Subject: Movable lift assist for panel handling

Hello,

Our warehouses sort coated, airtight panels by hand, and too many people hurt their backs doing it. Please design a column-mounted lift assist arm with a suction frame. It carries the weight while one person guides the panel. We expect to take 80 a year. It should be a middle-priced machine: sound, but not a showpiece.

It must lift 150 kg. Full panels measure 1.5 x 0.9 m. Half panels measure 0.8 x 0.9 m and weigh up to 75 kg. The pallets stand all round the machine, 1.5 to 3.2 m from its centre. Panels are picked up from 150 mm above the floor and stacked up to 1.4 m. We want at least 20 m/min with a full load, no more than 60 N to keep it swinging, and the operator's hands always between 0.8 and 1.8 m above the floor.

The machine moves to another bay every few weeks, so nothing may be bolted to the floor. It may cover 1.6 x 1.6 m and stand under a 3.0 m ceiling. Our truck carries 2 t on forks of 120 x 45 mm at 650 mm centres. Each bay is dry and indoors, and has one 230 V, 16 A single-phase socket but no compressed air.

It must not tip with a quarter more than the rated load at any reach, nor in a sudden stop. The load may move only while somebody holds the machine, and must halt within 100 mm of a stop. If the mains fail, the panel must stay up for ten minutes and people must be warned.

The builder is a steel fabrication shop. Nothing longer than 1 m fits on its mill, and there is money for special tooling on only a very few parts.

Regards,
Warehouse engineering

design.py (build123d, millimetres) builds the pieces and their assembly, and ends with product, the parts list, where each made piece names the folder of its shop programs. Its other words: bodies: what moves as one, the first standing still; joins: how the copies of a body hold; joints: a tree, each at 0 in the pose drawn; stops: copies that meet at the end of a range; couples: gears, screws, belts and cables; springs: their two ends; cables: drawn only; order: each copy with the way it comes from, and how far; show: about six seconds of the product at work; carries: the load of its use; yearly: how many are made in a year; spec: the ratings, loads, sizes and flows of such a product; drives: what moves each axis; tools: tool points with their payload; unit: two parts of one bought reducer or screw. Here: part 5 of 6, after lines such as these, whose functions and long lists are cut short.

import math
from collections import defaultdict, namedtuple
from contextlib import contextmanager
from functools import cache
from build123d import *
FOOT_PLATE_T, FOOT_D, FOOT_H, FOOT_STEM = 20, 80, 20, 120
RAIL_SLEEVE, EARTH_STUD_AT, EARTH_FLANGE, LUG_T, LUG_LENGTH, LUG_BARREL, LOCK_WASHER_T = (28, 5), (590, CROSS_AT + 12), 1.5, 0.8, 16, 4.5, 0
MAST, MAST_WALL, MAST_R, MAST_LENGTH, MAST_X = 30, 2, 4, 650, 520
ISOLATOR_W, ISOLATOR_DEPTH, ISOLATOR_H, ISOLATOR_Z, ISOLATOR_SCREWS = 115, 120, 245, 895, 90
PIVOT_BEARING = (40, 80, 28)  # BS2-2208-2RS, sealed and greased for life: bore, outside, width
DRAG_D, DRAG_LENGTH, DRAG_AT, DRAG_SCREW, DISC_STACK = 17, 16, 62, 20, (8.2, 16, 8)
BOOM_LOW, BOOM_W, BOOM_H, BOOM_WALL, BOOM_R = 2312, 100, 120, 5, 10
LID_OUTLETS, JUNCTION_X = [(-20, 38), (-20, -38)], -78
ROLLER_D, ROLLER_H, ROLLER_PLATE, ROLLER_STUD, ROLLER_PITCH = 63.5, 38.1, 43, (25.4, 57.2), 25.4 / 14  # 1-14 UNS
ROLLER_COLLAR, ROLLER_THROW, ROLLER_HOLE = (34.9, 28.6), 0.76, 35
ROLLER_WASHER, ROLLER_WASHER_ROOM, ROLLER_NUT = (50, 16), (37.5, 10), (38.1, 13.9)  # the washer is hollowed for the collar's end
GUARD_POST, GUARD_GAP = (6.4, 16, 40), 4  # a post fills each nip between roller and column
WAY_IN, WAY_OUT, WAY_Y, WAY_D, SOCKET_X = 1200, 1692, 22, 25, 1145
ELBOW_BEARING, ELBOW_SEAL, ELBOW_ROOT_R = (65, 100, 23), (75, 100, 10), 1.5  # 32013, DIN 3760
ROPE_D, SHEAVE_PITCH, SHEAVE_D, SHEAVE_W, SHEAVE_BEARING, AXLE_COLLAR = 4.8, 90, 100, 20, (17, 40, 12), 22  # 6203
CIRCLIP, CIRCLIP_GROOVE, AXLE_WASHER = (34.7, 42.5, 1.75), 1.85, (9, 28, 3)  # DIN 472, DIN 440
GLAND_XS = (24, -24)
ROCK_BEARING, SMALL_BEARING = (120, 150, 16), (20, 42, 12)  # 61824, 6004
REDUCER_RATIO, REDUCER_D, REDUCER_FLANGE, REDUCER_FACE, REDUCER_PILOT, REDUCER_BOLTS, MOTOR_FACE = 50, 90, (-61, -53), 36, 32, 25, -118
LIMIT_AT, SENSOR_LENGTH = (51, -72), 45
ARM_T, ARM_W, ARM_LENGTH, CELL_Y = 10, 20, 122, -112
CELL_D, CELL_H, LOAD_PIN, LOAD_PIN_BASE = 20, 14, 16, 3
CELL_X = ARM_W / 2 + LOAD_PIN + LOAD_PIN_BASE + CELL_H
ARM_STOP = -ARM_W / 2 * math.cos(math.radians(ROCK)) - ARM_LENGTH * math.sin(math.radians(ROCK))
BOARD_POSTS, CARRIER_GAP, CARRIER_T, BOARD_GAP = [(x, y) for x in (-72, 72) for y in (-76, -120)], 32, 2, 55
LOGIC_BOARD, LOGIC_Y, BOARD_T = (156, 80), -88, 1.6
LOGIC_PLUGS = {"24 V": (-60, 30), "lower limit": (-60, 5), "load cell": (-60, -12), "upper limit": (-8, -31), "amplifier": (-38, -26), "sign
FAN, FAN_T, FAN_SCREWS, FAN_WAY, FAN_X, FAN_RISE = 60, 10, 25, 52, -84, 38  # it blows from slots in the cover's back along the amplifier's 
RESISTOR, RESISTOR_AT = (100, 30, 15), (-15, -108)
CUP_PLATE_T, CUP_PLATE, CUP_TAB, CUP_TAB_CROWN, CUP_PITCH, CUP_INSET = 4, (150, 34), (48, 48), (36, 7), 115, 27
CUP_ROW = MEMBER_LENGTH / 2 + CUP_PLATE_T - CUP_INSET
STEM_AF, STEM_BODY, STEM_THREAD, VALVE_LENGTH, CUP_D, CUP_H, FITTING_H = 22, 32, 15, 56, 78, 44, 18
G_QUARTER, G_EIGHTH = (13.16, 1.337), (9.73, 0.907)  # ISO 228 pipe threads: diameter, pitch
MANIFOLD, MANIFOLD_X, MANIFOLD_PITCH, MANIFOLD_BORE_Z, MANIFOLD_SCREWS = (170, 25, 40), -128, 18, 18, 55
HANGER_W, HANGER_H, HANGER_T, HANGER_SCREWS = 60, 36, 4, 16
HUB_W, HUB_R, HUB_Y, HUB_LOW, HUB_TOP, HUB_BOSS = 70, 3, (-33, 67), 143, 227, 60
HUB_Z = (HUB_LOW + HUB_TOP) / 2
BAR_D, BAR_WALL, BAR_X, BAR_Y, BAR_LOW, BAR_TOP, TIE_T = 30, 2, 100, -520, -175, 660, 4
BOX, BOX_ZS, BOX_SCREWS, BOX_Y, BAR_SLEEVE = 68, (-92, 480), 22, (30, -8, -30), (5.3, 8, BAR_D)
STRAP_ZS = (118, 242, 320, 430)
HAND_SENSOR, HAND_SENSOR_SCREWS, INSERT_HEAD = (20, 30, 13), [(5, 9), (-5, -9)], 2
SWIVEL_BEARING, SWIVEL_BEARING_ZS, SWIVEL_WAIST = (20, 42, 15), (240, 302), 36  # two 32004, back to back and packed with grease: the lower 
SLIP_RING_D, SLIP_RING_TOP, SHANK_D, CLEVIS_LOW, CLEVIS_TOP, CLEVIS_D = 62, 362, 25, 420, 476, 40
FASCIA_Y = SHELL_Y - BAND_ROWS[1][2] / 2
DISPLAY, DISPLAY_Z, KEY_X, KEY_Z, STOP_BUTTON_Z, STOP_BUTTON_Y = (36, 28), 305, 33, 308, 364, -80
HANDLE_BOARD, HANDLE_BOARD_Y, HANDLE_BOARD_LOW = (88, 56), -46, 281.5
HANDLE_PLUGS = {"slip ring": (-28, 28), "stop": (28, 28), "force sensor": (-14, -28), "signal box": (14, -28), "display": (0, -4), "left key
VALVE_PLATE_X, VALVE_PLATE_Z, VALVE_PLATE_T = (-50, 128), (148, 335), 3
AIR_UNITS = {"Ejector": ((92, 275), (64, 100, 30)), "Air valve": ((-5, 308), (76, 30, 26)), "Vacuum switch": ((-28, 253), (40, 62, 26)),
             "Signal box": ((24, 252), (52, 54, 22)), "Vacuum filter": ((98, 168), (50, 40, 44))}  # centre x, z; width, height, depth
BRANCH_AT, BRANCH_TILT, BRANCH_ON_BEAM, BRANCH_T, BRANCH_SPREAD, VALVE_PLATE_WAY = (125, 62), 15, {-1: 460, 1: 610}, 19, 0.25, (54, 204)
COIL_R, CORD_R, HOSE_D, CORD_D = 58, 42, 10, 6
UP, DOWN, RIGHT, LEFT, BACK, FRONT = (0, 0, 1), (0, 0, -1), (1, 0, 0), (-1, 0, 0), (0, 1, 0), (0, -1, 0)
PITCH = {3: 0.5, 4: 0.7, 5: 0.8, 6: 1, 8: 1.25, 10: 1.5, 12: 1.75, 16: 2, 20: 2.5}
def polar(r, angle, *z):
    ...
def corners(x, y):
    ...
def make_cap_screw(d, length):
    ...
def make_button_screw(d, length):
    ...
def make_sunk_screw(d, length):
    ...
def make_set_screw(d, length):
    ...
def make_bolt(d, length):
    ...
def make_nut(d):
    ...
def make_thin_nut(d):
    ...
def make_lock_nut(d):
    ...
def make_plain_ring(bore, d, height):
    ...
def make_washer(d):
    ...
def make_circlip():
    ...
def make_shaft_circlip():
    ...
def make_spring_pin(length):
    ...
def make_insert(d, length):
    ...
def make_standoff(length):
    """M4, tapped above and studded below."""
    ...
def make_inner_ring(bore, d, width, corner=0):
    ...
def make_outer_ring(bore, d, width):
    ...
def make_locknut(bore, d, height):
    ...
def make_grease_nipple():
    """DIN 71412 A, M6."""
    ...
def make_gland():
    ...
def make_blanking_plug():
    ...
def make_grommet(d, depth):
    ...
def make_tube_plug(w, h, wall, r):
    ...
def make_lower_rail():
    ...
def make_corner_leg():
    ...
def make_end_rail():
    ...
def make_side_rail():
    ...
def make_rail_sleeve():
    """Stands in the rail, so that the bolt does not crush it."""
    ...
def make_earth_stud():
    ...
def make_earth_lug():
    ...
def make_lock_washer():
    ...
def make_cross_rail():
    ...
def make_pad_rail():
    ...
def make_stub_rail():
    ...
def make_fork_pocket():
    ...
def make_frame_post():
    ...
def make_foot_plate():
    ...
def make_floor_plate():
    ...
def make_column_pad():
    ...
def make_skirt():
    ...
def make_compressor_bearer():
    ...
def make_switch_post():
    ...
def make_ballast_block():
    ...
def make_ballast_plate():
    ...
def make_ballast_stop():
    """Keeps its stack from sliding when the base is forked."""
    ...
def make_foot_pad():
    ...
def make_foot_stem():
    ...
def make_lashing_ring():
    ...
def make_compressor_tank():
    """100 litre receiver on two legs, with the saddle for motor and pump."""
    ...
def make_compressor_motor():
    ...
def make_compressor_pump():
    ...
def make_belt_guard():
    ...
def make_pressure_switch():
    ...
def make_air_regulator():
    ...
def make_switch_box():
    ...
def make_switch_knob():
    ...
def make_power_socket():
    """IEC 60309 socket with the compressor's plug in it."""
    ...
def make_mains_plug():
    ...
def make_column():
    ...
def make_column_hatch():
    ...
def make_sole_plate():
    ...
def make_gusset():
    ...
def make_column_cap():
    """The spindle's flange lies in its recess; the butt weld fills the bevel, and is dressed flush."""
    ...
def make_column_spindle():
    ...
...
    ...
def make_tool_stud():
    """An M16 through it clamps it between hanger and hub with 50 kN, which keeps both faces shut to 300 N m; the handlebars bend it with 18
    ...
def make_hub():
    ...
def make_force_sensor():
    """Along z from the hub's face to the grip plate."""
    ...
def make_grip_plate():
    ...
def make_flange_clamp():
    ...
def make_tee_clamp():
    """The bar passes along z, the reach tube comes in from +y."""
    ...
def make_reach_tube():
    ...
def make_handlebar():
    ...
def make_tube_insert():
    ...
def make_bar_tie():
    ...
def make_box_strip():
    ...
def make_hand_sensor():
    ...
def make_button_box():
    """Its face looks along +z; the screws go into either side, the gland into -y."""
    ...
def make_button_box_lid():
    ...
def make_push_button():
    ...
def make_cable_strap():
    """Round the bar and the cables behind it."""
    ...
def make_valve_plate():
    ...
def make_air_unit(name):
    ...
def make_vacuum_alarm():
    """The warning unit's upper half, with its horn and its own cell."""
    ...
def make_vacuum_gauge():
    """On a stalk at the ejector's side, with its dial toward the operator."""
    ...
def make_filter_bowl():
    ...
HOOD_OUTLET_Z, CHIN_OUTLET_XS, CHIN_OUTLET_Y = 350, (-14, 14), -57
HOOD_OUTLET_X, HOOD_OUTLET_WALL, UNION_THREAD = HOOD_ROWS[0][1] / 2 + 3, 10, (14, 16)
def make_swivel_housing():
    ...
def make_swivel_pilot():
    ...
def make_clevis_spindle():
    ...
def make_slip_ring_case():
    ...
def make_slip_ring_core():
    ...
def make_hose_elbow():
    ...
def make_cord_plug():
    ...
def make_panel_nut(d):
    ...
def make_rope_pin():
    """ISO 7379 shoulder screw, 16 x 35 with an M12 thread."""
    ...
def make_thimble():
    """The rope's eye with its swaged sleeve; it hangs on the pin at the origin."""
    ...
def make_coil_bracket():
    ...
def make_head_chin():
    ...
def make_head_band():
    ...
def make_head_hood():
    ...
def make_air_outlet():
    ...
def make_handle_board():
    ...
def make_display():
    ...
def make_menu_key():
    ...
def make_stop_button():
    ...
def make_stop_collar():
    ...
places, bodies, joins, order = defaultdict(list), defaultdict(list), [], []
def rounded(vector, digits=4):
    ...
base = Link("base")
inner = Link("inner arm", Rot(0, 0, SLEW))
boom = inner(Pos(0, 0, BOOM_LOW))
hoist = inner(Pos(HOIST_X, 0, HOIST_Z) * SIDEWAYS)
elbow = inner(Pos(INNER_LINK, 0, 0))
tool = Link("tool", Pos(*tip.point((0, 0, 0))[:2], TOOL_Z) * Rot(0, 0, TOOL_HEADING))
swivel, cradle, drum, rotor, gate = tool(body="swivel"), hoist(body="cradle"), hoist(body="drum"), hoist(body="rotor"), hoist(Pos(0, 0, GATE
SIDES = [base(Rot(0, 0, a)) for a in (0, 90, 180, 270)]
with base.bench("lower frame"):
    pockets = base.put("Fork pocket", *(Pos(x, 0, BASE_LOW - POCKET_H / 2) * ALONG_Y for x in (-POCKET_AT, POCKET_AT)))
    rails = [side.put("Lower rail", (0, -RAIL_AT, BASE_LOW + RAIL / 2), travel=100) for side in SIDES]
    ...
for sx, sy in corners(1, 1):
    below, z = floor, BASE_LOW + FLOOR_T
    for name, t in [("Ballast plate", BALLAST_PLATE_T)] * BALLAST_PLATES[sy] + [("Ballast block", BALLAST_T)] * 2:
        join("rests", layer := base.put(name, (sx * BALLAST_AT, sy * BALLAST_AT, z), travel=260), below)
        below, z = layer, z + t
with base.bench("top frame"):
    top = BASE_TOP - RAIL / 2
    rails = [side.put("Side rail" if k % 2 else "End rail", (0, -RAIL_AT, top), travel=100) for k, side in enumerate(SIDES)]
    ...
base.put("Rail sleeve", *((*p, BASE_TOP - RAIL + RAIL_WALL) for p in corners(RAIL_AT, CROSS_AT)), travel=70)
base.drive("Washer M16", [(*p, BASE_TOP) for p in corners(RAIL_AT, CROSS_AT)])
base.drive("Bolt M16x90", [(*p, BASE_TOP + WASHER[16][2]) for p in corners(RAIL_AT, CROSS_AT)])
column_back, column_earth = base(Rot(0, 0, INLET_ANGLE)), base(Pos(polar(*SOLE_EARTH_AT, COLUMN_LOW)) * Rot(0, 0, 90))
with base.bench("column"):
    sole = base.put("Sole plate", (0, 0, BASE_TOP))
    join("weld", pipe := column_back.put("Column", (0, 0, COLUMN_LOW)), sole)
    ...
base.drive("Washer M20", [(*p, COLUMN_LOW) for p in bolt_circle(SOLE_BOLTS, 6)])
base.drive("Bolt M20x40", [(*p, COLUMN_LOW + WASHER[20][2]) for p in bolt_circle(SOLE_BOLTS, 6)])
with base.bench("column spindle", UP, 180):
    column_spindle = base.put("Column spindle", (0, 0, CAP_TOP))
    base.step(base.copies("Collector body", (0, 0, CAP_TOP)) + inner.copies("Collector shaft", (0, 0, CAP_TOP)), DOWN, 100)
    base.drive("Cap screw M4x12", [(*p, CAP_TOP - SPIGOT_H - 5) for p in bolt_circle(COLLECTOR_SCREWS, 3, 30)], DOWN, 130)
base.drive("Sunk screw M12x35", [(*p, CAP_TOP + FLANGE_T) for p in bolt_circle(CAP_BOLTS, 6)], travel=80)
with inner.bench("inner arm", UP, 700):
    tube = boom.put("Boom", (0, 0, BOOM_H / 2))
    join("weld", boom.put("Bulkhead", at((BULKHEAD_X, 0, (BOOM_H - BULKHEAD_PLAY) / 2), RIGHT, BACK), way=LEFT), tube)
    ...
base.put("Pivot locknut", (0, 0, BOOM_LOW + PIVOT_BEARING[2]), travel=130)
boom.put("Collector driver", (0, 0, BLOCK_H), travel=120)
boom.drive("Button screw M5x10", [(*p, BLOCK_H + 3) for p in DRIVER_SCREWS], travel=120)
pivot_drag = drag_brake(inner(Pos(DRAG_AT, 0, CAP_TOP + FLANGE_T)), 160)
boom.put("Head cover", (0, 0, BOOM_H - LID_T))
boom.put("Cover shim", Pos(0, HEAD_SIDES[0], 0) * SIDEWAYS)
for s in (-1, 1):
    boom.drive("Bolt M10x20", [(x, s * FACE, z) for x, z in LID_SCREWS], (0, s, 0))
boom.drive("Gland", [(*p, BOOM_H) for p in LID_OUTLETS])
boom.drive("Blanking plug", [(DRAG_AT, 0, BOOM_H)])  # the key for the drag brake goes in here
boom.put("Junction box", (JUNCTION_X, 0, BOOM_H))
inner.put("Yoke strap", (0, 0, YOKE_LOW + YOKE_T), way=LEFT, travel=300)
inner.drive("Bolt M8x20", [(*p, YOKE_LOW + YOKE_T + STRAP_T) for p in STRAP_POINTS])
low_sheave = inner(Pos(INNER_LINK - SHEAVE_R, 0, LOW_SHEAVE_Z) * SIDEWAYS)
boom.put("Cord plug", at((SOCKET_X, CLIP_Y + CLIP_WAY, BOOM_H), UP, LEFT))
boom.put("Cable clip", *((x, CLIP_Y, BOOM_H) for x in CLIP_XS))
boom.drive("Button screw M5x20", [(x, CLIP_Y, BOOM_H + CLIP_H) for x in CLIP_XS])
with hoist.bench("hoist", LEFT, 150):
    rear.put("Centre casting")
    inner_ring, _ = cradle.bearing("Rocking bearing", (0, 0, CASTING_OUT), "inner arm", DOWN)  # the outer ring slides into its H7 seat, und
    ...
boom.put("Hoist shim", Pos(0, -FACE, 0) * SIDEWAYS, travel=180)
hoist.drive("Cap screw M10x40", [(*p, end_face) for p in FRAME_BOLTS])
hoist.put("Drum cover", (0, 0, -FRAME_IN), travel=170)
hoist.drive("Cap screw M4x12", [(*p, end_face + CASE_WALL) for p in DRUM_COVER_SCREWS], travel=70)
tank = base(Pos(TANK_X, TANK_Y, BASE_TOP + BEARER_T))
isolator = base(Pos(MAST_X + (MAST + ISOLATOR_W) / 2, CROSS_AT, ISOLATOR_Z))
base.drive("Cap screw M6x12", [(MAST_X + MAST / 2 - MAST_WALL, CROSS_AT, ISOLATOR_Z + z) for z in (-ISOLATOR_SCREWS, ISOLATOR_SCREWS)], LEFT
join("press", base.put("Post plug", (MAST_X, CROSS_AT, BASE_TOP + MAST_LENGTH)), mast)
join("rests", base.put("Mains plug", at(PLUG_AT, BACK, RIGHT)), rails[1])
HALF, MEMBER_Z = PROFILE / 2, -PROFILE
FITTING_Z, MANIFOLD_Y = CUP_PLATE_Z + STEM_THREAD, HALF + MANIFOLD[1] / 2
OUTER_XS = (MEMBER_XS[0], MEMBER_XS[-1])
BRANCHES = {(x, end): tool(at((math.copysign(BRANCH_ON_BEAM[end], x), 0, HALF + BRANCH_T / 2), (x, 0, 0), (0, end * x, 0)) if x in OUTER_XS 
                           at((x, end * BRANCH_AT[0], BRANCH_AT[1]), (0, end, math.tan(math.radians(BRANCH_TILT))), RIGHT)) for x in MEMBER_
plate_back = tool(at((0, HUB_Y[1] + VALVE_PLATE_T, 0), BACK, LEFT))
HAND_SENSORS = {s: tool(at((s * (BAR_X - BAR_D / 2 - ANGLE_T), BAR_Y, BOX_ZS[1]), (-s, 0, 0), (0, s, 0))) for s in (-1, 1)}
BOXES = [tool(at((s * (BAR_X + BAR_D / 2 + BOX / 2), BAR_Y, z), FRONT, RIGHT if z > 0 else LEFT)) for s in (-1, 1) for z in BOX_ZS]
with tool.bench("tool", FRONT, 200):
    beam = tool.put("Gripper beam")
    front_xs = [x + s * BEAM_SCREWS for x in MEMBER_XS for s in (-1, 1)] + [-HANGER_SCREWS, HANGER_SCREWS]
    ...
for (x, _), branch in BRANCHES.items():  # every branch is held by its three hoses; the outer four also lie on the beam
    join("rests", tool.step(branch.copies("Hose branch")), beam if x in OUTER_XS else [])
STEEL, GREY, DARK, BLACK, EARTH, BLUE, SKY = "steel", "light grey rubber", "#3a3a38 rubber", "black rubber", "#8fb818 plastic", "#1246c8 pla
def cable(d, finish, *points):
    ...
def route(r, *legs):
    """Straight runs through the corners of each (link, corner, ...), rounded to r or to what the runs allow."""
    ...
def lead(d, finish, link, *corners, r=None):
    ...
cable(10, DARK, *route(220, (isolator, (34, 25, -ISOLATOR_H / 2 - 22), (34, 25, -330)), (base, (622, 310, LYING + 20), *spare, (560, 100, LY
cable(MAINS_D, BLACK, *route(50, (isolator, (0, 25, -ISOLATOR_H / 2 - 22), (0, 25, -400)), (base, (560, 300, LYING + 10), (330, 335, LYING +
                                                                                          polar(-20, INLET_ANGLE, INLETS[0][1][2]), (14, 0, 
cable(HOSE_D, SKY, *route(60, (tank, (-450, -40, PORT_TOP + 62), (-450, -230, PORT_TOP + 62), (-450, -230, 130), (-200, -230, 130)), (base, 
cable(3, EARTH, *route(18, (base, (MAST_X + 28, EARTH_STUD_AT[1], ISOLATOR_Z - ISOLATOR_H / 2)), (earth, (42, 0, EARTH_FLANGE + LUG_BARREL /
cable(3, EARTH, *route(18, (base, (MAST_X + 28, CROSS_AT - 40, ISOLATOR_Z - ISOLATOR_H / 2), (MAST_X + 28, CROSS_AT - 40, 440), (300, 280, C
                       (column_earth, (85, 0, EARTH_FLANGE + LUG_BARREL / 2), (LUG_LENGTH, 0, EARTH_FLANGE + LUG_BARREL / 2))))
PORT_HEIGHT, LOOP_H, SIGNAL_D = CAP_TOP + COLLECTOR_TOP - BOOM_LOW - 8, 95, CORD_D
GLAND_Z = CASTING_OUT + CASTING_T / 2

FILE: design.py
# ---- in the hoist
def plugged(name, rise=32):
    x, y = LOGIC_PLUGS[name]
    return logic, (x, y, rise), (x, y, BOARD_T + 6)


cable(SIGNAL_D, GREY, *route(28, (boom, (JUNCTION_X, 36, BOOM_H + 30), (JUNCTION_X, 70, BOOM_H + 30), (-92, 80, BOOM_H - 30)), (hoist, (132, -140, -112), (100, -240, -112), (GLAND_XS[0], -240, GLAND_Z + 1.5), (GLAND_XS[0], -150, GLAND_Z - 1), (GLAND_XS[0], -150, -112), (-2, -152, -170), (-18, -152, -212)), plugged("signal", 46)))
lead(6, BLACK, hoist, (-57, -27, -143), (-57, -52, -143))
lead(5, BLACK, hoist, (-64, 37, -135), (-64, 68, -135), (64, 68, -135), (64, 44.5, -135))
cable(3, EARTH, *route(12, (hoist, (-78, 26, -128), (-92, 26, -128), (-92, 46, -108)), (hoist_earth, (34, 0, LOCK_WASHER_T + LUG_BARREL / 2), (LUG_LENGTH, 0, LOCK_WASHER_T + LUG_BARREL / 2))))
for (x, y, z), finish in zip(MOTOR_PLUGS, ("#e07818 rubber", "#2c8a3c rubber")):
    lead(6, finish, hoist, (x, y, z), (x, y, z + 30), (math.copysign(42.5, x), 52, -150), (math.copysign(42.5, x), -20, -143), (math.copysign(42.5, x), -52, -143))
cable(4, BLACK, *route(20, (hoist, (64, -15, -162), (64, -15, -198)), plugged("24 V")))
cable(6, GREY, *route(22, (hoist, (38, -132, -138), (38, -156, -138), (38, -155, -204)), plugged("amplifier", 38)))
cable(3, BLACK, *route(14, (hoist, (*LIMIT_AT, LIMIT_ZS[0] - SENSOR_LENGTH), (*LIMIT_AT, -101), (66, -88, -101), (88, -88, -101), (88, -83, -196)), plugged("lower limit", 30)))
cable(3, GREY, *route(14, (hoist, (CELL_X - CELL_H / 2, CELL_Y + CELL_D / 2, CELL_Z), (CELL_X - CELL_H / 2, -88, CELL_Z), (92, -102, -93), (88, -100, -196)), plugged("load cell", 30)))
cable(3, BLACK, *route(14, (hoist, (ARM_STOP - 0.5 - SENSOR_LENGTH, CELL_Y, CELL_Z), (-96, CELL_Y, CELL_Z), (-96, -57, CELL_Z), (-95, -57, -160), (-84, -60, -200)), plugged("slack", 34)))
cable(3, BLACK, *route(10, (fan, (20, FAN / 2, FAN_T / 2), (20, FAN / 2 + 14, FAN_T / 2 - 2)), plugged("fan", 25)))
cable(3, BLACK, *route(14, (hoist, (*LIMIT_AT, LIMIT_ZS[1] + SENSOR_LENGTH), (*LIMIT_AT, 98), (END_PLATE_WAY[0] + 3, END_PLATE_WAY[1] - 3, 98), (END_PLATE_WAY[0] + 3, END_PLATE_WAY[1] - 3, 20), (8, -160, -30), (8, -160, -120), (8, -146, -196)), plugged("upper limit", 30)))
lead(4, GREY, hoist, (END_PLATE_WAY[0] - 2, RESISTOR_AT[1] - RESISTOR[1] / 2, 82), (END_PLATE_WAY[0] - 2, END_PLATE_WAY[1] + 2, 82), (END_PLATE_WAY[0] - 2, END_PLATE_WAY[1] + 2, 10), (-4, -158, -35), (-4, -158, -135), (-4, -132, -135))

# ---- in the control head and down the handlebars
PLUG_Y, BOARD_Z = HANDLE_BOARD_Y - BOARD_T - 3, HANDLE_BOARD_LOW + HANDLE_BOARD[1] / 2
edge_plug = {name: (x, PLUG_Y, BOARD_Z + y) for name, (x, y) in HANDLE_PLUGS.items()}
lead(4, GREY, tool, polar(SLIP_RING_D / 2, 230, 355), (edge_plug["slip ring"][0], PLUG_Y, 355), edge_plug["slip ring"])
lead(3, BLACK, tool, (11, -54, STOP_BUTTON_Z), (edge_plug["stop"][0], PLUG_Y, STOP_BUTTON_Z), edge_plug["stop"])

for name, back in (("display", 12), ("left key", 18), ("right key", 18)):
    lead(3, GREY, tool, (edge_plug[name][0], FASCIA_Y + back, edge_plug[name][2]), edge_plug[name])
cable(4, GREY, tool.on(edge_plug["force sensor"], DOWN), *(tool.on((CHIN_OUTLET_XS[0], CHIN_OUTLET_Y, z), DOWN) for z in (257, HUB_Z + 25)))
(way_x, way_z), UNIT_Y = VALVE_PLATE_WAY, HUB_Y[1] + VALVE_PLATE_T + 12
SIGNAL_LOW = AIR_UNITS["Signal box"][0][1] - AIR_UNITS["Signal box"][1][1] / 2
cable(5, GREY, tool.on(edge_plug["signal box"], DOWN), *route(30, (tool, (CHIN_OUTLET_XS[1], CHIN_OUTLET_Y, 257), (CHIN_OUTLET_XS[1], CHIN_OUTLET_Y, 226), (way_x + 12, CHIN_OUTLET_Y, 218), (way_x, 10, way_z + 5),
                                                                   (way_x, 128, way_z + 5), (34, 128, 250), (34, UNIT_Y + 10, 250))))
for box, (s, high) in zip(BOXES, ((s, z > 0) for s in (-1, 1) for z in BOX_ZS)):
    x, behind, level, k = s * BAR_X, BAR_Y + BAR_D / 2 + 3, HUB_Z + (25 if high else -37), int(high)
    ends = [(way_x + 12, -10, way_z - 4), (way_x - 4 + 8 * k, 30, way_z - 4), (way_x - 4 + 8 * k, 140, way_z - 4), (14 + 8 * k, 140, 235), (14 + 8 * k, UNIT_Y + 10, 235)] if s > 0 else \
           [(-62, 20, 190 + 6 * k), (-62, UNIT_Y + 4, 190 + 6 * k), (14 - 8 * k, UNIT_Y + 4, 190 + 6 * k), (14 - 8 * k, UNIT_Y + 4, SIGNAL_LOW)]
    cable(4, GREY if high else BLACK, *route(24, (box, (0, -BOX / 2 - 4, -14), (0, -BOX / 2 - 70, -14)),
                                             (tool, (x, behind, BOX_ZS[1] - 132 if high else 60), (x, behind, level), (x, BAR_Y + 85, level), (x, -300, HUB_Z + (18 if high else -18)), (x, -150, HUB_Z + (40 if high else -40)), (x * 0.8, -80, HUB_Z + (40 if high else -40)), *ends)))
for s, sensor in HAND_SENSORS.items():
    x, behind = s * (BAR_X - 4), BAR_Y + BAR_D / 2 + 2.5
    ends = [(way_x + 14, -10, way_z + 2), (way_x + 6, 30, way_z + 2), (way_x + 6, 148, way_z + 2), (30, 148, 235), (30, UNIT_Y + 10, 235)] if s > 0 else \
           [(-66, 20, 184), (-66, UNIT_Y + 4, 184), (22, UNIT_Y + 4, 184), (22, UNIT_Y + 4, SIGNAL_LOW)]
    cable(3, BLACK, *route(12, (sensor, (s * HAND_SENSOR[0] / 2, 0, HAND_SENSOR[2] / 2), (s * (HAND_SENSOR[0] / 2 + 14), 0, HAND_SENSOR[2] / 2)),
                           (tool, (x, behind, STRAP_ZS[-1] + 18), (x, behind, HUB_Z + 25), (x, BAR_Y + 85, HUB_Z + 25), (x, -300, HUB_Z + 18), (x, -150, HUB_Z + 40), (x * 0.78, -80, HUB_Z + 40), *ends)))
lead(4, BLACK, tool, (8, UNIT_Y + 10, 273), (8, UNIT_Y + 42, 273), (-25, UNIT_Y + 42, 308), (-25, UNIT_Y + 14, 308))
lead(4, BLACK, tool, (-2, UNIT_Y, 252), (-8, UNIT_Y, 252))

# ---- air and vacuum on the tool
lead(8, SKY, tool, (SLIP_RING_D / 2 + 3, 0, HOOD_OUTLET_Z), (125, 0, HOOD_OUTLET_Z), (125, UNIT_Y, 375), (15, UNIT_Y, 375), (15, UNIT_Y, 323))
for z in (301, 315):  # grip and blow-off
    lead(8, SKY, tool, (33, UNIT_Y, z), (60, UNIT_Y, z))
lead(HOSE_D, SKY, tool, (98, UNIT_Y + 4, 225), (98, UNIT_Y + 4, 188))
lead(4, SKY, tool, (75, UNIT_Y + 18, 262), (75, UNIT_Y + 68, 262), (-66, UNIT_Y + 68, 244), (-66, UNIT_Y, 244), (-48, UNIT_Y, 244), r=16)
FEED_X = MANIFOLD_X - MANIFOLD[0] / 2 - 6
lead(HOSE_D, BLACK, tool, (73, UNIT_Y + 16, 165), (-120, UNIT_Y + 30, 165), (FEED_X - 95, 70, 150), (FEED_X - 95, MANIFOLD_Y, MANIFOLD_BORE_Z), (FEED_X, MANIFOLD_Y, MANIFOLD_BORE_Z))
HOSE_LOOPS = [(200, -120), (180, -120), (210, -120), (160, 120), (135, -130), (190, -110), (170, -120), (160, 120),
              (150, -110), (170, 130), (210, -130), (170, 130), (215, -130), (105, 130), (220, -130), (180, 120)]  # each cup's hose arches to its own height and side
for k, (port, ((x, end), branch)) in enumerate(zip(MANIFOLD_PORTS, BRANCHES.items())):
    start, behind_stud = (MANIFOLD_X + port, MANIFOLD_Y), [(45, 125 - 10 * k, 100 - 6 * k)] * (x > 0)
    lies, outward = x in OUTER_XS, math.copysign(1, x)
    on_beam = [(outward * along, 14 + 14 * end, HALF + BRANCH_T / 2) for along in (200 if x > 0 else 330, 500)[:1 + (end > 0)]] * lies
    feed = route(80, (tool, (*start, MANIFOLD_LOW + MANIFOLD[2] + FITTING_H), (*start, 160 - 7 * k), *behind_stud, *on_beam), (branch, (0, 0, -55 if lies else -95), (0, 0, -26)))
    for s in (-1, 1):
        cup_x, (high, side) = x + s * CUP_PITCH / 2, HOSE_LOOPS[2 * k + (s > 0)]
        outlet = [branch.on((s * BRANCH_SPREAD * z, 0, z), (s * BRANCH_SPREAD, 0, 1)) for z in (8 if s < 0 else 24, 38)]
        outlet += [tool.on((outward * (BRANCH_ON_BEAM[end] + 100), end * (10 + 20 * s * outward), 72), (outward * 0.5, end * 0.5, 1))] * lies
        arch = [tool.on((cup_x + side, end * (CUP_ROW - 100), high - 55), (0, end * 0.7, 1)), tool.on((cup_x + side / 2, end * (CUP_ROW - 40), high), (-side, end * 70, 0)), tool.on((cup_x, end * (CUP_ROW - 5), high - 80), (0, end * 0.1, -1))]
        cable(HOSE_D, BLACK, *[*feed, branch.on((0, 0, -8), UP)] * (s < 0), *outlet, *arch, tool.on((cup_x, end * CUP_ROW, FITTING_Z + FITTING_H), DOWN))

if __name__ == "__main__":
    assembly = Compound(children=[
        *[place * make_fork_pocket() for place in places["Fork pocket"]],  # Fork pocket
        *[place * make_lower_rail() for place in places["Lower rail"]],  # Lower rail
        *[place * make_corner_leg() for place in places["Corner leg"]],  # Corner leg
        *[place * make_foot_plate() for place in places["Foot plate"]],  # Foot plate
        *[place * make_frame_post() for place in places["Frame post"]],  # Frame post
        *[place * make_floor_plate() for place in places["Floor plate"]],  # Floor plate
        *[place * make_ballast_stop() for place in places["Ballast stop"]],  # Ballast stop
        *[place * make_foot_stem() for place in places["Foot stem"]],  # Foot stem
        *[place * make_foot_pad() for place in places["Foot pad"]],  # Foot pad
        *[place * make_nut(16) for place in places["Nut M16"]],  # Nut M16
        *[place * make_ballast_plate() for place in places["Ballast plate"]],  # Ballast plate
        *[place * make_ballast_block() for place in places["Ballast block"]],  # Ballast block
        *[place * make_end_rail() for place in places["End rail"]],  # End rail
        *[place * make_side_rail() for place in places["Side rail"]],  # Side rail
        *[place * make_cross_rail() for place in places["Cross rail"]],  # Cross rail
        *[place * make_pad_rail() for place in places["Pad rail"]],  # Pad rail
        *[place * make_stub_rail() for place in places["Stub rail"]],  # Stub rail
        *[place * make_lashing_ring() for place in places["Lashing ring"]],  # Lashing ring
        *[place * make_column_pad() for place in places["Column pad"]],  # Column pad
        *[place * make_compressor_bearer() for place in places["Compressor bearer"]],  # Compressor bearer
        *[place * make_switch_post() for place in places["Switch post"]],  # Switch post
        *[place * make_earth_stud() for place in places["Earth stud"]],  # Earth stud
        *[place * make_rail_sleeve() for place in places["Rail sleeve"]],  # Rail sleeve
        *[place * make_washer(16) for place in places["Washer M16"]],  # Washer M16
        *[place * make_bolt(16, 90) for place in places["Bolt M16x90"]],  # Bolt M16x90
        *[place * make_skirt() for place in places["Skirt"]],  # Skirt
        *[place * make_button_screw(5, 10) for place in places["Button screw M5x10"]],  # Button screw M5x10
        *[place * make_sole_plate() for place in places["Sole plate"]],  # Sole plate
        *[place * make_column() for place in places["Column"]],  # Column
        *[place * make_gusset() for place in places["Gusset"]],  # Gusset
        *[place * make_column_cap() for place in places["Column cap"]],  # Column cap
        *[place * make_washer(20) for place in places["Washer M20"]],  # Washer M20
        *[place * make_bolt(20, 40) for place in places["Bolt M20x40"]],  # Bolt M20x40
        *[place * make_gland() for place in places["Gland"]],  # Gland
        *[place * make_column_spindle() for place in places["Column spindle"]],  # Column spindle
        *[place * make_collector_body() for place in places["Collector body"]],  # Collector body
        *[place * make_collector_shaft() for place in places["Collector shaft"]],  # Collector shaft
        *[place * make_cap_screw(4, 12) for place in places["Cap screw M4x12"]],  # Cap screw M4x12
        *[place * make_sunk_screw(12, 35) for place in places["Sunk screw M12x35"]],  # Sunk screw M12x35
        *[place * make_column_hatch() for place in places["Column hatch"]],  # Column hatch
        *[place * make_boom() for place in places["Boom"]],  # Boom
        *[place * make_bulkhead() for place in places["Bulkhead"]],  # Bulkhead
        *[place * make_boom_cap() for place in places["Boom cap"]],  # Boom cap
        *[place * make_elbow_pad() for place in places["Elbow pad"]],  # Elbow pad
        *[place * make_down_tube() for place in places["Down tube"]],  # Down tube
        *[place * make_roller_yoke() for place in places["Roller yoke"]],  # Roller yoke
        *[place * make_boom_sleeve() for place in places["Boom sleeve"]],  # Boom sleeve
        *[place * make_brace() for place in places["Brace"]],  # Brace
        *[place * make_head_cheek() for place in places["Head cheek"]],  # Head cheek
        *[place * make_brace_spacer() for place in places["Brace spacer"]],  # Brace spacer
        *[place * make_bolt(10, 120) for place in places["Bolt M10x120"]],  # Bolt M10x120
        *[place * make_nut(10) for place in places["Nut M10"]],  # Nut M10
        *[place * make_roller_stud() for place in places["Roller stud"]],  # Roller stud
        *[place * make_roller_tyre() for place in places["Roller tyre"]],  # Roller tyre
        *[place * make_roller_washer() for place in places["Roller washer"]],  # Roller washer
        *[place * make_roller_nut() for place in places["Roller nut"]],  # Roller nut
        *[place * make_plain_ring(*GUARD_POST) for place in places["Guard post"]],  # Guard post
        *[place * make_cap_screw(6, 50) for place in places["Cap screw M6x50"]],  # Cap screw M6x50
        *[place * make_pivot_block() for place in places["Pivot block"]],  # Pivot block
        *[place * make_inner_ring(*PIVOT_BEARING) for place in places["Pivot bearing inner ring"]],  # Pivot bearing inner ring
        *[place * make_outer_ring(*PIVOT_BEARING) for place in places["Pivot bearing outer ring"]],  # Pivot bearing outer ring
        *[place * make_bearing_retainer() for place in places["Bearing retainer"]],  # Bearing retainer
        *[place * make_block_shim() for place in places["Block shim"]],  # Block shim
        *[place * make_bolt(10, 20) for place in places["Bolt M10x20"]],  # Bolt M10x20
        *[place * make_locknut(40, 58, 9) for place in places["Pivot locknut"]],  # Pivot locknut
        *[place * make_collector_driver() for place in places["Collector driver"]],  # Collector driver
        *[place * make_drag_plug() for place in places["Drag plug"]],  # Drag plug
        *[place * make_plain_ring(*DISC_STACK) for place in places["Disc springs"]],  # Disc springs
        *[place * make_set_screw(20, 20) for place in places["Set screw M20x20"]],  # Set screw M20x20
        *[place * make_head_cover() for place in places["Head cover"]],  # Head cover
        *[place * make_cover_shim() for place in places["Cover shim"]],  # Cover shim
        *[place * make_blanking_plug() for place in places["Blanking plug"]],  # Blanking plug
        *[place * make_junction_box() for place in places["Junction box"]],  # Junction box
        *[place * make_yoke_strap() for place in places["Yoke strap"]],  # Yoke strap
        *[place * make_bolt(8, 20) for place in places["Bolt M8x20"]],  # Bolt M8x20
        *[place * make_sheave() for place in places["Sheave"]],  # Sheave
        *[place * make_inner_ring(*SHEAVE_BEARING) for place in places["Sheave bearing inner ring"]],  # Sheave bearing inner ring
        *[place * make_outer_ring(*SHEAVE_BEARING) for place in places["Sheave bearing outer ring"]],  # Sheave bearing outer ring
        *[place * make_circlip() for place in places["Circlip"]],  # Circlip
        *[place * make_long_axle() for place in places["Long axle"]],  # Long axle
        *[place * make_long_axle_sleeve() for place in places["Long axle sleeve"]],  # Long axle sleeve
        *[place * make_plain_ring(*AXLE_WASHER) for place in places["Axle washer"]],  # Axle washer
        *[place * make_button_screw(8, 16) for place in places["Button screw M8x16"]],  # Button screw M8x16
        *[place * make_spring_pin(BOOM_W) for place in places["Long spring pin"]],  # Long spring pin
        *[place * make_slot_cover() for place in places["Slot cover"]],  # Slot cover
        *[place * make_grommet(WAY_D, BOOM_WALL) for place in places["Grommet"]],  # Grommet
        *[place * make_cord_plug() for place in places["Cord plug"]],  # Cord plug
        *[place * make_cable_clip() for place in places["Cable clip"]],  # Cable clip
        *[place * make_button_screw(5, 20) for place in places["Button screw M5x20"]],  # Button screw M5x20
        *[place * make_elbow_spindle() for place in places["Elbow spindle"]],  # Elbow spindle
        *[place * make_sunk_screw(12, 45) for place in places["Sunk screw M12x45"]],  # Sunk screw M12x45
        *[place * make_elbow_stop() for place in places["Elbow stop"]],  # Elbow stop
        *[place * make_bolt(16, 60) for place in places["Bolt M16x60"]],  # Bolt M16x60
        *[place * make_outer_boom() for place in places["Outer boom"]],  # Outer boom
        *[place * make_wing_plate() for place in places["Wing plate"]],  # Wing plate
        *[place * make_top_wing_plate() for place in places["Top wing plate"]],  # Top wing plate
        *[place * make_elbow_sleeve() for place in places["Elbow sleeve"]],  # Elbow sleeve
        *[place * make_elbow_housing() for place in places["Elbow housing"]],  # Elbow housing
        *[place * make_drag_block() for place in places["Drag block"]],  # Drag block
        *[place * make_tip_cheek() for place in places["Tip cheek"]],  # Tip cheek
        *[place * make_tip_plate() for place in places["Tip plate"]],  # Tip plate
        *[place * make_wear_ring() for place in places["Wear ring"]],  # Wear ring
        *[place * make_shaft_circlip() for place in places["Shaft circlip"]],  # Shaft circlip
        *[place * make_inner_ring(*ELBOW_BEARING, ELBOW_ROOT_R) for place in places["Elbow bearing inner ring"]],  # Elbow bearing inner ring
        *[place * make_outer_ring(*ELBOW_BEARING) for place in places["Elbow bearing outer ring"]],  # Elbow bearing outer ring
        *[place * make_elbow_seal() for place in places["Elbow seal"]],  # Elbow seal
        *[place * make_locknut(65, 85, 12) for place in places["Elbow locknut"]],  # Elbow locknut
        *[place * make_crown_plate() for place in places["Crown plate"]],  # Crown plate
        *[place * make_crown_cheek() for place in places["Crown cheek"]],  # Crown cheek
        *[place * make_cap_screw(6, 30) for place in places["Cap screw M6x30"]],  # Cap screw M6x30
        *[place * make_grease_nipple() for place in places["Grease nipple"]],  # Grease nipple
        *[place * make_cap_screw(6, 20) for place in places["Cap screw M6x20"]],  # Cap screw M6x20
        *[place * make_short_axle() for place in places["Short axle"]],  # Short axle
        *[place * make_short_axle_sleeve() for place in places["Short axle sleeve"]],  # Short axle sleeve
        *[place * make_sheave_shim() for place in places["Sheave shim"]],  # Sheave shim
        *[place * make_spring_pin(HANGER_W) for place in places["Spring pin"]],  # Spring pin
        *[place * make_centre_casting() for place in places["Centre casting"]],  # Centre casting
        *[place * make_inner_ring(*ROCK_BEARING) for place in places["Rocking bearing inner ring"]],  # Rocking bearing inner ring
        *[place * make_outer_ring(*ROCK_BEARING) for place in places["Rocking bearing outer ring"]],  # Rocking bearing outer ring
        *[place * make_rocking_ring() for place in places["Rocking ring"]],  # Rocking ring
        *[place * make_cap_screw(4, 10) for place in places["Cap screw M4x10"]],  # Cap screw M4x10
        *[place * make_drive_sleeve() for place in places["Drive sleeve"]],  # Drive sleeve
        *[place * make_reducer_input() for place in places["Reducer input"]],  # Reducer input
        *[place * make_reducer_output() for place in places["Reducer output"]],  # Reducer output
        *[place * make_reducer_housing() for place in places["Reducer housing"]],  # Reducer housing
        *[place * make_reaction_arm() for place in places["Reaction arm"]],  # Reaction arm
        *[place * make_cap_screw(6, 40) for place in places["Cap screw M6x40"]],  # Cap screw M6x40
        *[place * make_motor_case() for place in places["Motor case"]],  # Motor case
        *[place * make_motor_rotor() for place in places["Motor rotor"]],  # Motor rotor
        *[place * make_cap_screw(5, 20) for place in places["Cap screw M5x20"]],  # Cap screw M5x20
        *[place * make_drum() for place in places["Drum"]],  # Drum
        *[place * make_gate_shoe() for place in places["Gate shoe"]],  # Gate shoe
        *[place * make_groove_follower() for place in places["Groove follower"]],  # Groove follower
        *[place * make_gate_rail() for place in places["Gate rail"]],  # Gate rail
        *[place * make_gate_keeper() for place in places["Gate keeper"]],  # Gate keeper
        *[place * make_cap_screw(4, 20) for place in places["Cap screw M4x20"]],  # Cap screw M4x20
        *[place * make_tie_rod() for place in places["Tie rod"]],  # Tie rod
        *[place * make_cap_screw(8, 35) for place in places["Cap screw M8x35"]],  # Cap screw M8x35
        *[place * make_end_plate() for place in places["End plate"]],  # End plate
        *[place * make_inner_ring(*SMALL_BEARING) for place in places["Small bearing inner ring"]],  # Small bearing inner ring
        *[place * make_outer_ring(*SMALL_BEARING) for place in places["Small bearing outer ring"]],  # Small bearing outer ring
        *[place * make_braking_resistor() for place in places["Braking resistor"]],  # Braking resistor
        *[place * make_cap_screw(8, 30) for place in places["Cap screw M8x30"]],  # Cap screw M8x30
        *[place * make_proximity_switch() for place in places["Proximity switch"]],  # Proximity switch
        *[place * make_thin_nut(8) for place in places["Thin nut M8x1"]],  # Thin nut M8x1
        *[place * make_cell_fork() for place in places["Cell fork"]],  # Cell fork
        *[place * make_load_cell() for place in places["Load cell"]],  # Load cell
        *[place * make_load_pin() for place in places["Load pin"]],  # Load pin
        *[place * make_slack_spring() for place in places["Slack spring"]],  # Slack spring
        *[place * make_cap_screw(6, 35) for place in places["Cap screw M6x35"]],  # Cap screw M6x35
        *[place * make_lock_washer() for place in places["Lock washer"]],  # Lock washer
        *[place * make_earth_lug() for place in places["Earth lug"]],  # Earth lug
        *[place * make_standoff(CARRIER_GAP) for place in places["Short standoff"]],  # Short standoff
        *[place * make_carrier() for place in places["Carrier"]],  # Carrier
        *[place * make_fan() for place in places["Fan"]],  # Fan
        *[place * make_servo_amplifier() for place in places["Servo amplifier"]],  # Servo amplifier
        *[place * make_cap_screw(4, 8) for place in places["Cap screw M4x8"]],  # Cap screw M4x8
        *[place * make_power_supply() for place in places["Power supply"]],  # Power supply
        *[place * make_mains_filter() for place in places["Mains filter"]],  # Mains filter
        *[place * make_standoff(BOARD_GAP) for place in places["Long standoff"]],  # Long standoff
        *[place * make_logic_board() for place in places["Logic board"]],  # Logic board
        *[place * make_cap_screw(10, 40) for place in places["Cap screw M10x40"]],  # Cap screw M10x40
        *[place * make_hoist_shim() for place in places["Hoist shim"]],  # Hoist shim
        *[place * make_rope_clamp() for place in places["Rope clamp"]],  # Rope clamp
        *[place * make_cap_screw(5, 16) for place in places["Cap screw M5x16"]],  # Cap screw M5x16
        *[place * make_motor_cover() for place in places["Motor cover"]],  # Motor cover
        *[place * make_drum_cover() for place in places["Drum cover"]],  # Drum cover
        *[place * make_compressor_tank() for place in places["Compressor tank"]],  # Compressor tank
        *[place * make_compressor_motor() for place in places["Compressor motor"]],  # Compressor motor
        *[place * make_compressor_pump() for place in places["Compressor pump"]],  # Compressor pump
        *[place * make_belt_guard() for place in places["Belt guard"]],  # Belt guard
        *[place * make_pressure_switch() for place in places["Pressure switch"]],  # Pressure switch
        *[place * make_air_regulator() for place in places["Air regulator"]],  # Air regulator
        *[place * make_bolt(8, 12) for place in places["Bolt M8x12"]],  # Bolt M8x12
        *[place * make_switch_box() for place in places["Switch box"]],  # Switch box
        *[place * make_switch_knob() for place in places["Switch knob"]],  # Switch knob
        *[place * make_power_socket() for place in places["Power socket"]],  # Power socket
        *[place * make_cap_screw(6, 12) for place in places["Cap screw M6x12"]],  # Cap screw M6x12
        *[place * make_tube_plug(MAST, MAST, MAST_WALL, MAST_R) for place in places["Post plug"]],  # Post plug
        *[place * make_nut(5) for place in places["Nut M5"]],  # Nut M5
        *[place * make_mains_plug() for place in places["Mains plug"]],  # Mains plug
        *[place * make_gripper_beam() for place in places["Gripper beam"]],  # Gripper beam
        *[place * make_slot_nut() for place in places["Slot nut"]],  # Slot nut
        *[place * make_cross_member() for place in places["Cross member"]],  # Cross member
        *[place * make_trim_weight() for place in places["Trim weight"]],  # Trim weight
        *[place * make_cup_bracket() for place in places["Cup bracket"]],  # Cup bracket
        *[place * make_button_screw(8, 20) for place in places["Button screw M8x20"]],  # Button screw M8x20
        *[place * make_beam_angle() for place in places["Beam angle"]],  # Beam angle
        *[place * make_button_screw(8, 14) for place in places["Button screw M8x14"]],  # Button screw M8x14
        *[place * make_side_angle() for place in places["Side angle"]],  # Side angle
        *[place * make_cup_stem() for place in places["Cup stem"]],  # Cup stem
        *[place * make_thin_nut(16) for place in places["Thin nut M16x1.5"]],  # Thin nut M16x1.5
        *[place * make_push_fitting(G_EIGHTH[0]) for place in places["Hose fitting"]],  # Hose fitting
        *[place * make_cup_valve() for place in places["Cup valve"]],  # Cup valve
        *[place * make_valve_lever() for place in places["Valve lever"]],  # Valve lever
        *[place * make_suction_cup() for place in places["Suction cup"]],  # Suction cup
        *[place * make_manifold() for place in places["Manifold"]],  # Manifold
        *[place * make_push_fitting(G_QUARTER[0]) for place in places["Feed fitting"]],  # Feed fitting
        *[place * make_port_plug() for place in places["Port plug"]],  # Port plug
        *[place * make_hanger_block() for place in places["Hanger block"]],  # Hanger block
        *[place * make_hanger_plate() for place in places["Hanger plate"]],  # Hanger plate
        *[place * make_tool_stud() for place in places["Tool stud"]],  # Tool stud
        *[place * make_cap_screw(16, 90) for place in places["Cap screw M16x90"]],  # Cap screw M16x90
        *[place * make_hanger_shim() for place in places["Hanger shim"]],  # Hanger shim
        *[place * make_hub() for place in places["Hub"]],  # Hub
        *[place * make_swivel_pilot() for place in places["Swivel pilot"]],  # Swivel pilot
        *[place * make_swivel_housing() for place in places["Swivel housing"]],  # Swivel housing
        *[place * make_inner_ring(*SWIVEL_BEARING) for place in places["Swivel bearing inner ring"]],  # Swivel bearing inner ring
        *[place * make_outer_ring(*SWIVEL_BEARING) for place in places["Swivel bearing outer ring"]],  # Swivel bearing outer ring
        *[place * make_slip_ring_case() for place in places["Slip ring case"]],  # Slip ring case
        *[place * make_slip_ring_core() for place in places["Slip ring core"]],  # Slip ring core
        *[place * make_clevis_spindle() for place in places["Clevis spindle"]],  # Clevis spindle
        *[place * make_locknut(20, 32, 6) for place in places["Swivel locknut"]],  # Swivel locknut
        *[place * make_set_screw(4, 5) for place in places["Set screw M4x5"]],  # Set screw M4x5
        *[place * make_set_screw(4, 12) for place in places["Set screw M4x12"]],  # Set screw M4x12
        *[place * make_cap_screw(6, 100) for place in places["Cap screw M6x100"]],  # Cap screw M6x100
        *[place * make_head_chin() for place in places["Head chin"]],  # Head chin
        *[place * make_grommet(10, 3) for place in places["Cord grommet"]],  # Cord grommet
        *[place * make_button_screw(4, 10) for place in places["Button screw M4x10"]],  # Button screw M4x10
        *[place * make_head_band() for place in places["Head band"]],  # Head band
        *[place * make_display() for place in places["Display"]],  # Display
        *[place * make_menu_key() for place in places["Menu key"]],  # Menu key
        *[place * make_panel_nut(12) for place in places["Key nut"]],  # Key nut
        *[place * make_handle_board() for place in places["Handle board"]],  # Handle board
        *[place * make_head_hood() for place in places["Head hood"]],  # Head hood
        *[place * make_insert(4, 8) for place in places["Insert M4x8"]],  # Insert M4x8
        *[place * make_stop_button() for place in places["Stop button"]],  # Stop button
        *[place * make_stop_collar() for place in places["Stop collar"]],  # Stop collar
        *[place * make_panel_nut(22) for place in places["Stop nut"]],  # Stop nut
        *[place * make_air_outlet() for place in places["Air outlet"]],  # Air outlet
        *[place * make_panel_nut(UNION_THREAD[0]) for place in places["Outlet nut"]],  # Outlet nut
        *[place * make_cap_screw(4, 80) for place in places["Cap screw M4x80"]],  # Cap screw M4x80
        *[place * make_hose_elbow() for place in places["Hose elbow"]],  # Hose elbow
        *[place * make_force_sensor() for place in places["Force sensor"]],  # Force sensor
        *[place * make_cap_screw(6, 16) for place in places["Cap screw M6x16"]],  # Cap screw M6x16
        *[place * make_grip_plate() for place in places["Grip plate"]],  # Grip plate
        *[place * make_button_screw(6, 20) for place in places["Button screw M6x20"]],  # Button screw M6x20
        *[place * make_flange_clamp() for place in places["Flange clamp"]],  # Flange clamp
        *[place * make_button_screw(6, 16) for place in places["Button screw M6x16"]],  # Button screw M6x16

        *[place * make_reach_tube() for place in places["Reach tube"]],  # Reach tube
        *[place * make_tee_clamp() for place in places["Tee clamp"]],  # Tee clamp
        *[place * make_handlebar() for place in places["Handlebar"]],  # Handlebar
        *[place * make_tube_insert() for place in places["Tube insert"]],  # Tube insert
        *[place * make_cable_strap() for place in places["Cable strap"]],  # Cable strap
        *[place * make_plain_ring(*BAR_SLEEVE) for place in places["Bar sleeve"]],  # Bar sleeve
        *[place * make_button_box() for place in places["Button box"]],  # Button box
        *[place * make_button_box_lid() for place in places["Button box lid"]],  # Button box lid
        *[place * make_push_button() for place in places["Red button"]],  # Red button
        *[place * make_box_strip() for place in places["Box strip"]],  # Box strip
        *[place * make_button_screw(5, 40) for place in places["Button screw M5x40"]],  # Button screw M5x40
        *[place * make_hand_sensor() for place in places["Hand sensor"]],  # Hand sensor
        *[place * make_cap_screw(3, 16) for place in places["Cap screw M3x16"]],  # Cap screw M3x16
        *[place * make_push_button() for place in places["Green button"]],  # Green button
        *[place * make_bar_tie() for place in places["Bar tie"]],  # Bar tie
        *[place * make_valve_plate() for place in places["Valve plate"]],  # Valve plate
        *[place * make_air_unit("Ejector") for place in places["Ejector"]],  # Ejector
        *[place * make_vacuum_gauge() for place in places["Vacuum gauge"]],  # Vacuum gauge
        *[place * make_air_unit("Air valve") for place in places["Air valve"]],  # Air valve
        *[place * make_air_unit("Vacuum switch") for place in places["Vacuum switch"]],  # Vacuum switch
        *[place * make_vacuum_alarm() for place in places["Vacuum alarm"]],  # Vacuum alarm
        *[place * make_air_unit("Signal box") for place in places["Signal box"]],  # Signal box
        *[place * make_air_unit("Vacuum filter") for place in places["Vacuum filter"]],  # Vacuum filter
        *[place * make_filter_bowl() for place in places["Filter bowl"]],  # Filter bowl
        *[place * make_thimble() for place in places["Thimble"]],  # Thimble
        *[place * make_coil_bracket() for place in places["Coil bracket"]],  # Coil bracket
        *[place * make_rope_pin() for place in places["Rope pin"]],  # Rope pin
        *[place * make_washer(12) for place in places["Washer M12"]],  # Washer M12
        *[place * make_lock_nut(12) for place in places["Lock nut M12"]],  # Lock nut M12
        *[place * make_hose_branch() for place in places["Hose branch"]],  # Hose branch
    ])

BLUE_PAINT, FRAME_GREY, SKIRT_GREY, BLACK_PAINT = "#0b62a4 paint", "#6f6c68 paint", "#9a9896 paint", "black paint"
S235, S355, AL, ACETAL = "mild steel S235", "structural steel S355", "aluminium 6061-T6", "acetal (POM)"
MADE = {
    (S235, FRAME_GREY): ["Fork pocket", "Lower rail", "Corner leg", "Foot plate", "Frame post", "Floor plate", "Ballast stop", "Ballast plate", "End rail", "Side rail", "Cross rail", "Pad rail", "Stub rail", "Column pad", "Compressor bearer"],
    ("steel DC01", SKIRT_GREY): ["Skirt"],
    (S235, BLACK_PAINT): ["Switch post", "Beam angle", "Side angle", "Hanger block", "Hanger plate", "Bar tie", "Valve plate", "Trim weight"],
    (S355, BLACK_PAINT): ["Cup bracket"],
    (S235, BLUE_PAINT): ["Sole plate", "Gusset", "Column cap", "Column hatch", "Pivot block", "Head cover", "Brace spacer", "Yoke strap", "Slot cover", "Drag block", "Tip cheek", "Tip plate", "Crown plate", "Crown cheek"],
    (S355, BLUE_PAINT): ["Column", "Boom", "Bulkhead", "Boom cap", "Elbow pad", "Brace", "Roller yoke", "Down tube", "Head cheek", "Outer boom", "Wing plate", "Top wing plate", "Elbow sleeve", "Elbow housing"],
    ("alloy steel 42CrMo4", "blackened steel"): ["Column spindle", "Elbow spindle", "Clevis spindle"],
    (S235, "zinc steel"): ["Bearing retainer", "Collector driver", "Rocking ring", "Reaction arm", "Gate keeper", "Box strip", "Coil bracket", "Rail sleeve", "Block shim", "Cover shim", "Hoist shim", "Hanger shim", "Sheave shim"],
    (S235, "blackened steel"): ["Boom sleeve"],
    ("steel C45", "zinc steel"): ["Long axle", "Short axle", "Load pin", "Elbow stop", "Tool stud", "Roller washer"],
    ("steel C45", "blackened steel"): ["Drum", "Drive sleeve", "Rope clamp"],
    ("stainless steel 303", "stainless steel"): ["Gate rail"],
    ("brass C360", "brass"): ["Groove follower"],
    ("phenolic laminate", "#6b4a2b plastic"): ["Drag plug"],
    (ACETAL, "white plastic"): ["Sheave", "Wear ring", "Gate shoe"],
    ("aluminium A356", BLACK_PAINT): ["Centre casting"],
    (AL, "aluminium"): ["Long axle sleeve", "Short axle sleeve", "End plate", "Tie rod", "Cell fork", "Cup stem", "Manifold", "Swivel pilot"],
    (AL, BLACK_PAINT): ["Hub", "Grip plate"],
    (AL, BLUE_PAINT): ["Swivel housing"],
    ("aluminium 6063-T6", "anodised aluminium"): ["Gripper beam", "Cross member", "Reach tube", "Handlebar"],
    ("aluminium 5052-H32", "aluminium"): ["Carrier"],
    ("PC-ABS V0", "#0f5fb0 plastic"): ["Motor cover"],
    ("PC-ABS V0", "#26282a plastic"): ["Drum cover"],
    ("PA12", "#0f5fb0 paint"): ["Head chin", "Head hood"],
    ("PA12", "#26282a paint"): ["Head band"],
    ("spring steel", "steel"): ["Slack spring"],
    ("FR4", "green plastic"): ["Logic board", "Handle board"],
}
STANDARDS = {"Cap screw": "ISO4762", "Button screw": "ISO7380", "Sunk screw": "ISO10642", "Set screw": "ISO4026", "Bolt": "ISO4017", "Nut": "ISO4032", "Thin nut": "ISO4035", "Lock nut": "ISO7040", "Washer": "ISO7089", "Insert": "INSERT"}


def thread(male, d, start, along, length, pitch=None):
    return {"male": male, "d": d, "pitch": pitch or PITCH[d], "from": rounded(start), "to": rounded(Vector(start) + Vector(along) * length)}


def unit(name, finish, material, grams=None, *threads, **more):
    return {"bought": name, "finish": finish, "material": material, **({"grams": grams} if grams else {}), **({"threads": list(threads)} if threads else {}), **more}


def unit_threads(screws):
    return [thread(False, 4, (s * screws[0], s * screws[1], 0), UP, 9) for s in (-1, 1)]


COMPRESSOR, ISOLATOR = "belt-driven compressor 230 V 1.5 kW, 100 l, 1 MPa, with pressure switch, safety valve and regulator", "main switch 230 V 16 A with fuses, earth terminal and IEC 60309 socket"
COLLECTOR, SLIP_RING = "collector: slip ring 3 x 10 A 230 V with one air passage", "through-bore slip ring 8 x 2 A with one air passage"
REDUCER, MOTOR = f"planetary reducer {REDUCER_RATIO}:1, 160 N m, 320 in an emergency stop, flange output", "servomotor 230 V 1 kW, 3.18 N m at 3000 rpm, 5000 at most, with resolver and a 3.2 N m 24 V brake that closes in 20 ms"
FOOT, ROLLER, VALVE, BUTTONS = "levelling foot M16 x 120, pad 80", "eccentric cam follower CFE 2 1/2, sealed, with a straight tyre 63.5 x 38.1 and a hexagon socket", "mini ball valve G1/4", "push-button box 24 V, 68 x 68, one button"
EJECTOR, FILTER, STOP = "vacuum ejector 0.6 MPa with check valve, air-operated saving control, blow-off port, silencer and gauge", "vacuum filter G1/4 with bowl", "emergency stop button 22 mm, 24 V, two break contacts"
WARNING = "vacuum warning unit 24 V: vacuum switch, 100 dB horn and its own 9 V battery with a self-test; under load it sounds when vacuum or supply fail"
BOUGHT = {
    "Foot stem": unit(FOOT, "zinc steel", "steel", 200, thread(True, 16, (0, 0, FOOT_H + 8), UP, FOOT_STEM - 8)), "Foot pad": unit(FOOT, "#e8a010 paint", "steel", 450),
    "Ballast block": unit("concrete slab 600 x 600 x 70", "#cfc6b4 paint", "concrete", 60000),
    "Earth stud": unit("earth weld stud M5 x 11", "zinc steel", S235, 3, thread(True, 5, (0, 0, EARTH_FLANGE), UP, 11)),
    "Earth lug": unit("ring terminal lug M5, 2.5 mm2", "nickel", "copper", 1), "Lock washer": unit("serrated lock washer DIN 6798 5.3", "zinc steel", "spring steel", 0.3),
    "Lashing ring": unit("weld-on lashing ring 2 t", BLACK_PAINT, S355, 400),
    "Compressor tank": unit(COMPRESSOR, "#0a78d8 paint", "steel", 38000), "Compressor motor": unit(COMPRESSOR, "#3a3c3e paint", "aluminium", 15000),
    "Compressor pump": unit(COMPRESSOR, BLACK_PAINT, "cast iron", 12000), "Belt guard": unit(COMPRESSOR, "black plastic", "PP", 3500),
    "Pressure switch": unit(COMPRESSOR, "black plastic", "PA6", 500), "Air regulator": unit(COMPRESSOR, "black plastic", "zinc", 400),
    "Switch box": unit(ISOLATOR, "#c4c6c6 plastic", "PC", 1300, *(thread(False, 6, (-ISOLATOR_W / 2, 0, z), RIGHT, 13) for z in (-ISOLATOR_SCREWS, ISOLATOR_SCREWS))),
    "Switch knob": unit(ISOLATOR, "black plastic", "PA6", 40), "Power socket": unit(ISOLATOR, "#c8321e plastic", "PA6", 400),
    "Gland": {"bought": "GLAND M16", "finish": "black plastic"}, "Blanking plug": unit("blanking plug M16 x 1.5", "black plastic", "PA6", 2, thread(True, 16, (0, 0, 0), DOWN, 8, 1.5)),
    "Collector body": unit(COLLECTOR, "aluminium", "aluminium", 600), "Collector shaft": unit(COLLECTOR, "steel", "steel", 250),
    "Roller stud": unit(ROLLER, "steel", "steel", 730, thread(True, ROLLER_STUD[0], (0, 0, -ROLLER_STUD[1]), UP, ROLLER_STUD[1] - ROLLER_COLLAR[1], ROLLER_PITCH)), "Roller tyre": unit(ROLLER, "blackened steel", "steel", 500),
    "Roller nut": unit("jam nut 1-14 UNS", "zinc steel", "steel", 80, thread(False, ROLLER_STUD[0], (0, 0, 0), UP, ROLLER_NUT[1], ROLLER_PITCH)), "Axle washer": unit("large washer DIN 440 9", "zinc steel", "steel", 13),
    "Guard post": unit("distance sleeve 16 x 6.4 x 40", "blackened steel", "steel", 53), "Bar sleeve": unit("distance sleeve 8 x 5.3 x 30", "zinc steel", "steel", 7),
    "Disc springs": unit("stack of eight disc springs DIN 2093 16 x 8.2 x 0.9, in four nested pairs", "blackened steel", "spring steel", 8),
    "Circlip": unit("circlip DIN 472 40 x 1.75", "blackened steel", "spring steel", 5, flexible=True), "Shaft circlip": unit("circlip DIN 471 12 x 1", "blackened steel", "spring steel", 0.5, flexible=True),
    **{f"{name} {ring} ring": unit(kind, "steel", "steel", grams * share) for name, kind, grams in (
        ("Pivot bearing", "sealed spherical roller bearing BS2-2208-2RS", 570), ("Elbow bearing", "tapered roller bearing 32013", 640),
        ("Swivel bearing", "tapered roller bearing 32004", 100), ("Rocking bearing", "sealed ball bearing 61824", 510)) for ring, share in (("inner", 0.4), ("outer", 0.6))},
    **{f"{name} {ring} ring": {"bought": kind} for name, kind in (("Sheave bearing", "BEARING 6203"), ("Small bearing", "BEARING 6004")) for ring in ("inner", "outer")},
    "Pivot locknut": unit("locknut KM8 M40 x 1.5, self-locking", "steel", "steel", 85, thread(False, 40, (0, 0, 0), UP, 9, 1.5)),
    "Elbow locknut": unit("locknut KM13 M65 x 2, self-locking", "steel", "steel", 200, thread(False, 65, (0, 0, 0), UP, 12, 2)),
    "Swivel locknut": unit("locknut KM4 M20 x 1, self-locking", "steel", "steel", 20, thread(False, 20, (0, 0, 0), UP, 6, 1)),
    "Elbow seal": unit("lip seal 75 x 100 x 10", BLACK, "rubber NBR", 45), "Grease nipple": unit("grease nipple DIN 71412 M6", "zinc steel", "steel", 3, thread(True, 6, (0, 0, 0), DOWN, 5.5)),
    "Grommet": unit("grommet 25", BLACK, "rubber EPDM", 3), "Cord grommet": unit("grommet 10", BLACK, "rubber EPDM", 1),
    "Post plug": unit("ribbed tube plug 30 x 30", "black plastic", "LDPE", 5), "Cable clip": unit("ribbed twin cable clamp, 10 and 6 mm", "#0b62a4 plastic", "PA6", 6),
    "Junction box": unit("round junction box with terminals, M8 stud", "black plastic", "PA6", 160, thread(True, 8, (0, 0, 0), DOWN, 14)),
    "Reducer housing": unit(REDUCER, "blackened steel", "steel", 3600, *(thread(False, 6, (*p, REDUCER_FLANGE[0]), UP, 8) for p in SLEEVE_POINTS), *(thread(False, 5, (*p, MOTOR_FACE), UP, 16) for p in MOTOR_POINTS)),
    "Reducer input": unit(REDUCER, "steel", "steel", 250), "Reducer output": unit(REDUCER, "steel", "steel", 650, *(thread(False, 6, (*p, REDUCER_FACE), DOWN, 8.9) for p in DRUM_POINTS)),
    "Motor case": unit(MOTOR, BLACK_PAINT, "aluminium", 2600), "Motor rotor": unit(MOTOR, "steel", "steel", 800),
    "Proximity switch": unit("inductive proximity switch M8, 24 V, break output", "stainless steel", "stainless steel 304", 15, thread(True, 8, (0, 0, 0), DOWN, SENSOR_LENGTH, 1)),
    "Load cell": unit("compression load cell 2 kN, 5 V bridge", "stainless steel", "stainless steel 304", 35, thread(True, 6, (0, 0, 0), DOWN, 10), thread(False, 5, (0, 0, CELL_H), DOWN, 9)),
    **{name: unit(f"hexagon standoff M4 x {length}", "brass", "brass", length / 4, thread(True, 4, (0, 0, 0), DOWN, 8), thread(False, 4, (0, 0, length), DOWN, 10)) for name, length in (("Short standoff", CARRIER_GAP), ("Long standoff", BOARD_GAP))},
    "Servo amplifier": unit("servo amplifier 230 V 1 kW, 18 A peak, with quick stop, two-channel safe torque off, ready contact, link watchdog and inputs for both travel limits", "aluminium", "aluminium", 700, *unit_threads(CARRIED["Servo amplifier"][2])),
    "Fan": unit("fan 60 x 60 x 10, 24 V 2 W, 30 m3/h, with M4 inserts", "black plastic", "PBT-GF30", 30, *(thread(False, 4, (*p, 0), UP, FAN_T) for p in corners(FAN_SCREWS, FAN_SCREWS))),
    "Power supply": unit("enclosed power supply 230 V to 24 V 1.5 A", "zinc steel", "steel", 200, *unit_threads(CARRIED["Power supply"][2])),
    "Mains filter": unit("mains filter 230 V 10 A with fuse and earth stud", "zinc steel", "steel", 150, *unit_threads(CARRIED["Mains filter"][2])),
    "Braking resistor": unit("braking resistor 50 ohm 100 W with thermal cut-out", "aluminium", "aluminium", 110),
    "Slot nut": unit("slot nut 8 M8", "zinc steel", "steel", 10, thread(False, 8, (0, 0, -2.8), DOWN, 7.7)),
    "Hose fitting": unit("push-in fitting G1/8 for 10 mm hose", "nickel", "brass", 14, thread(True, G_EIGHTH[0], (0, 0, 0), DOWN, 6, G_EIGHTH[1])),
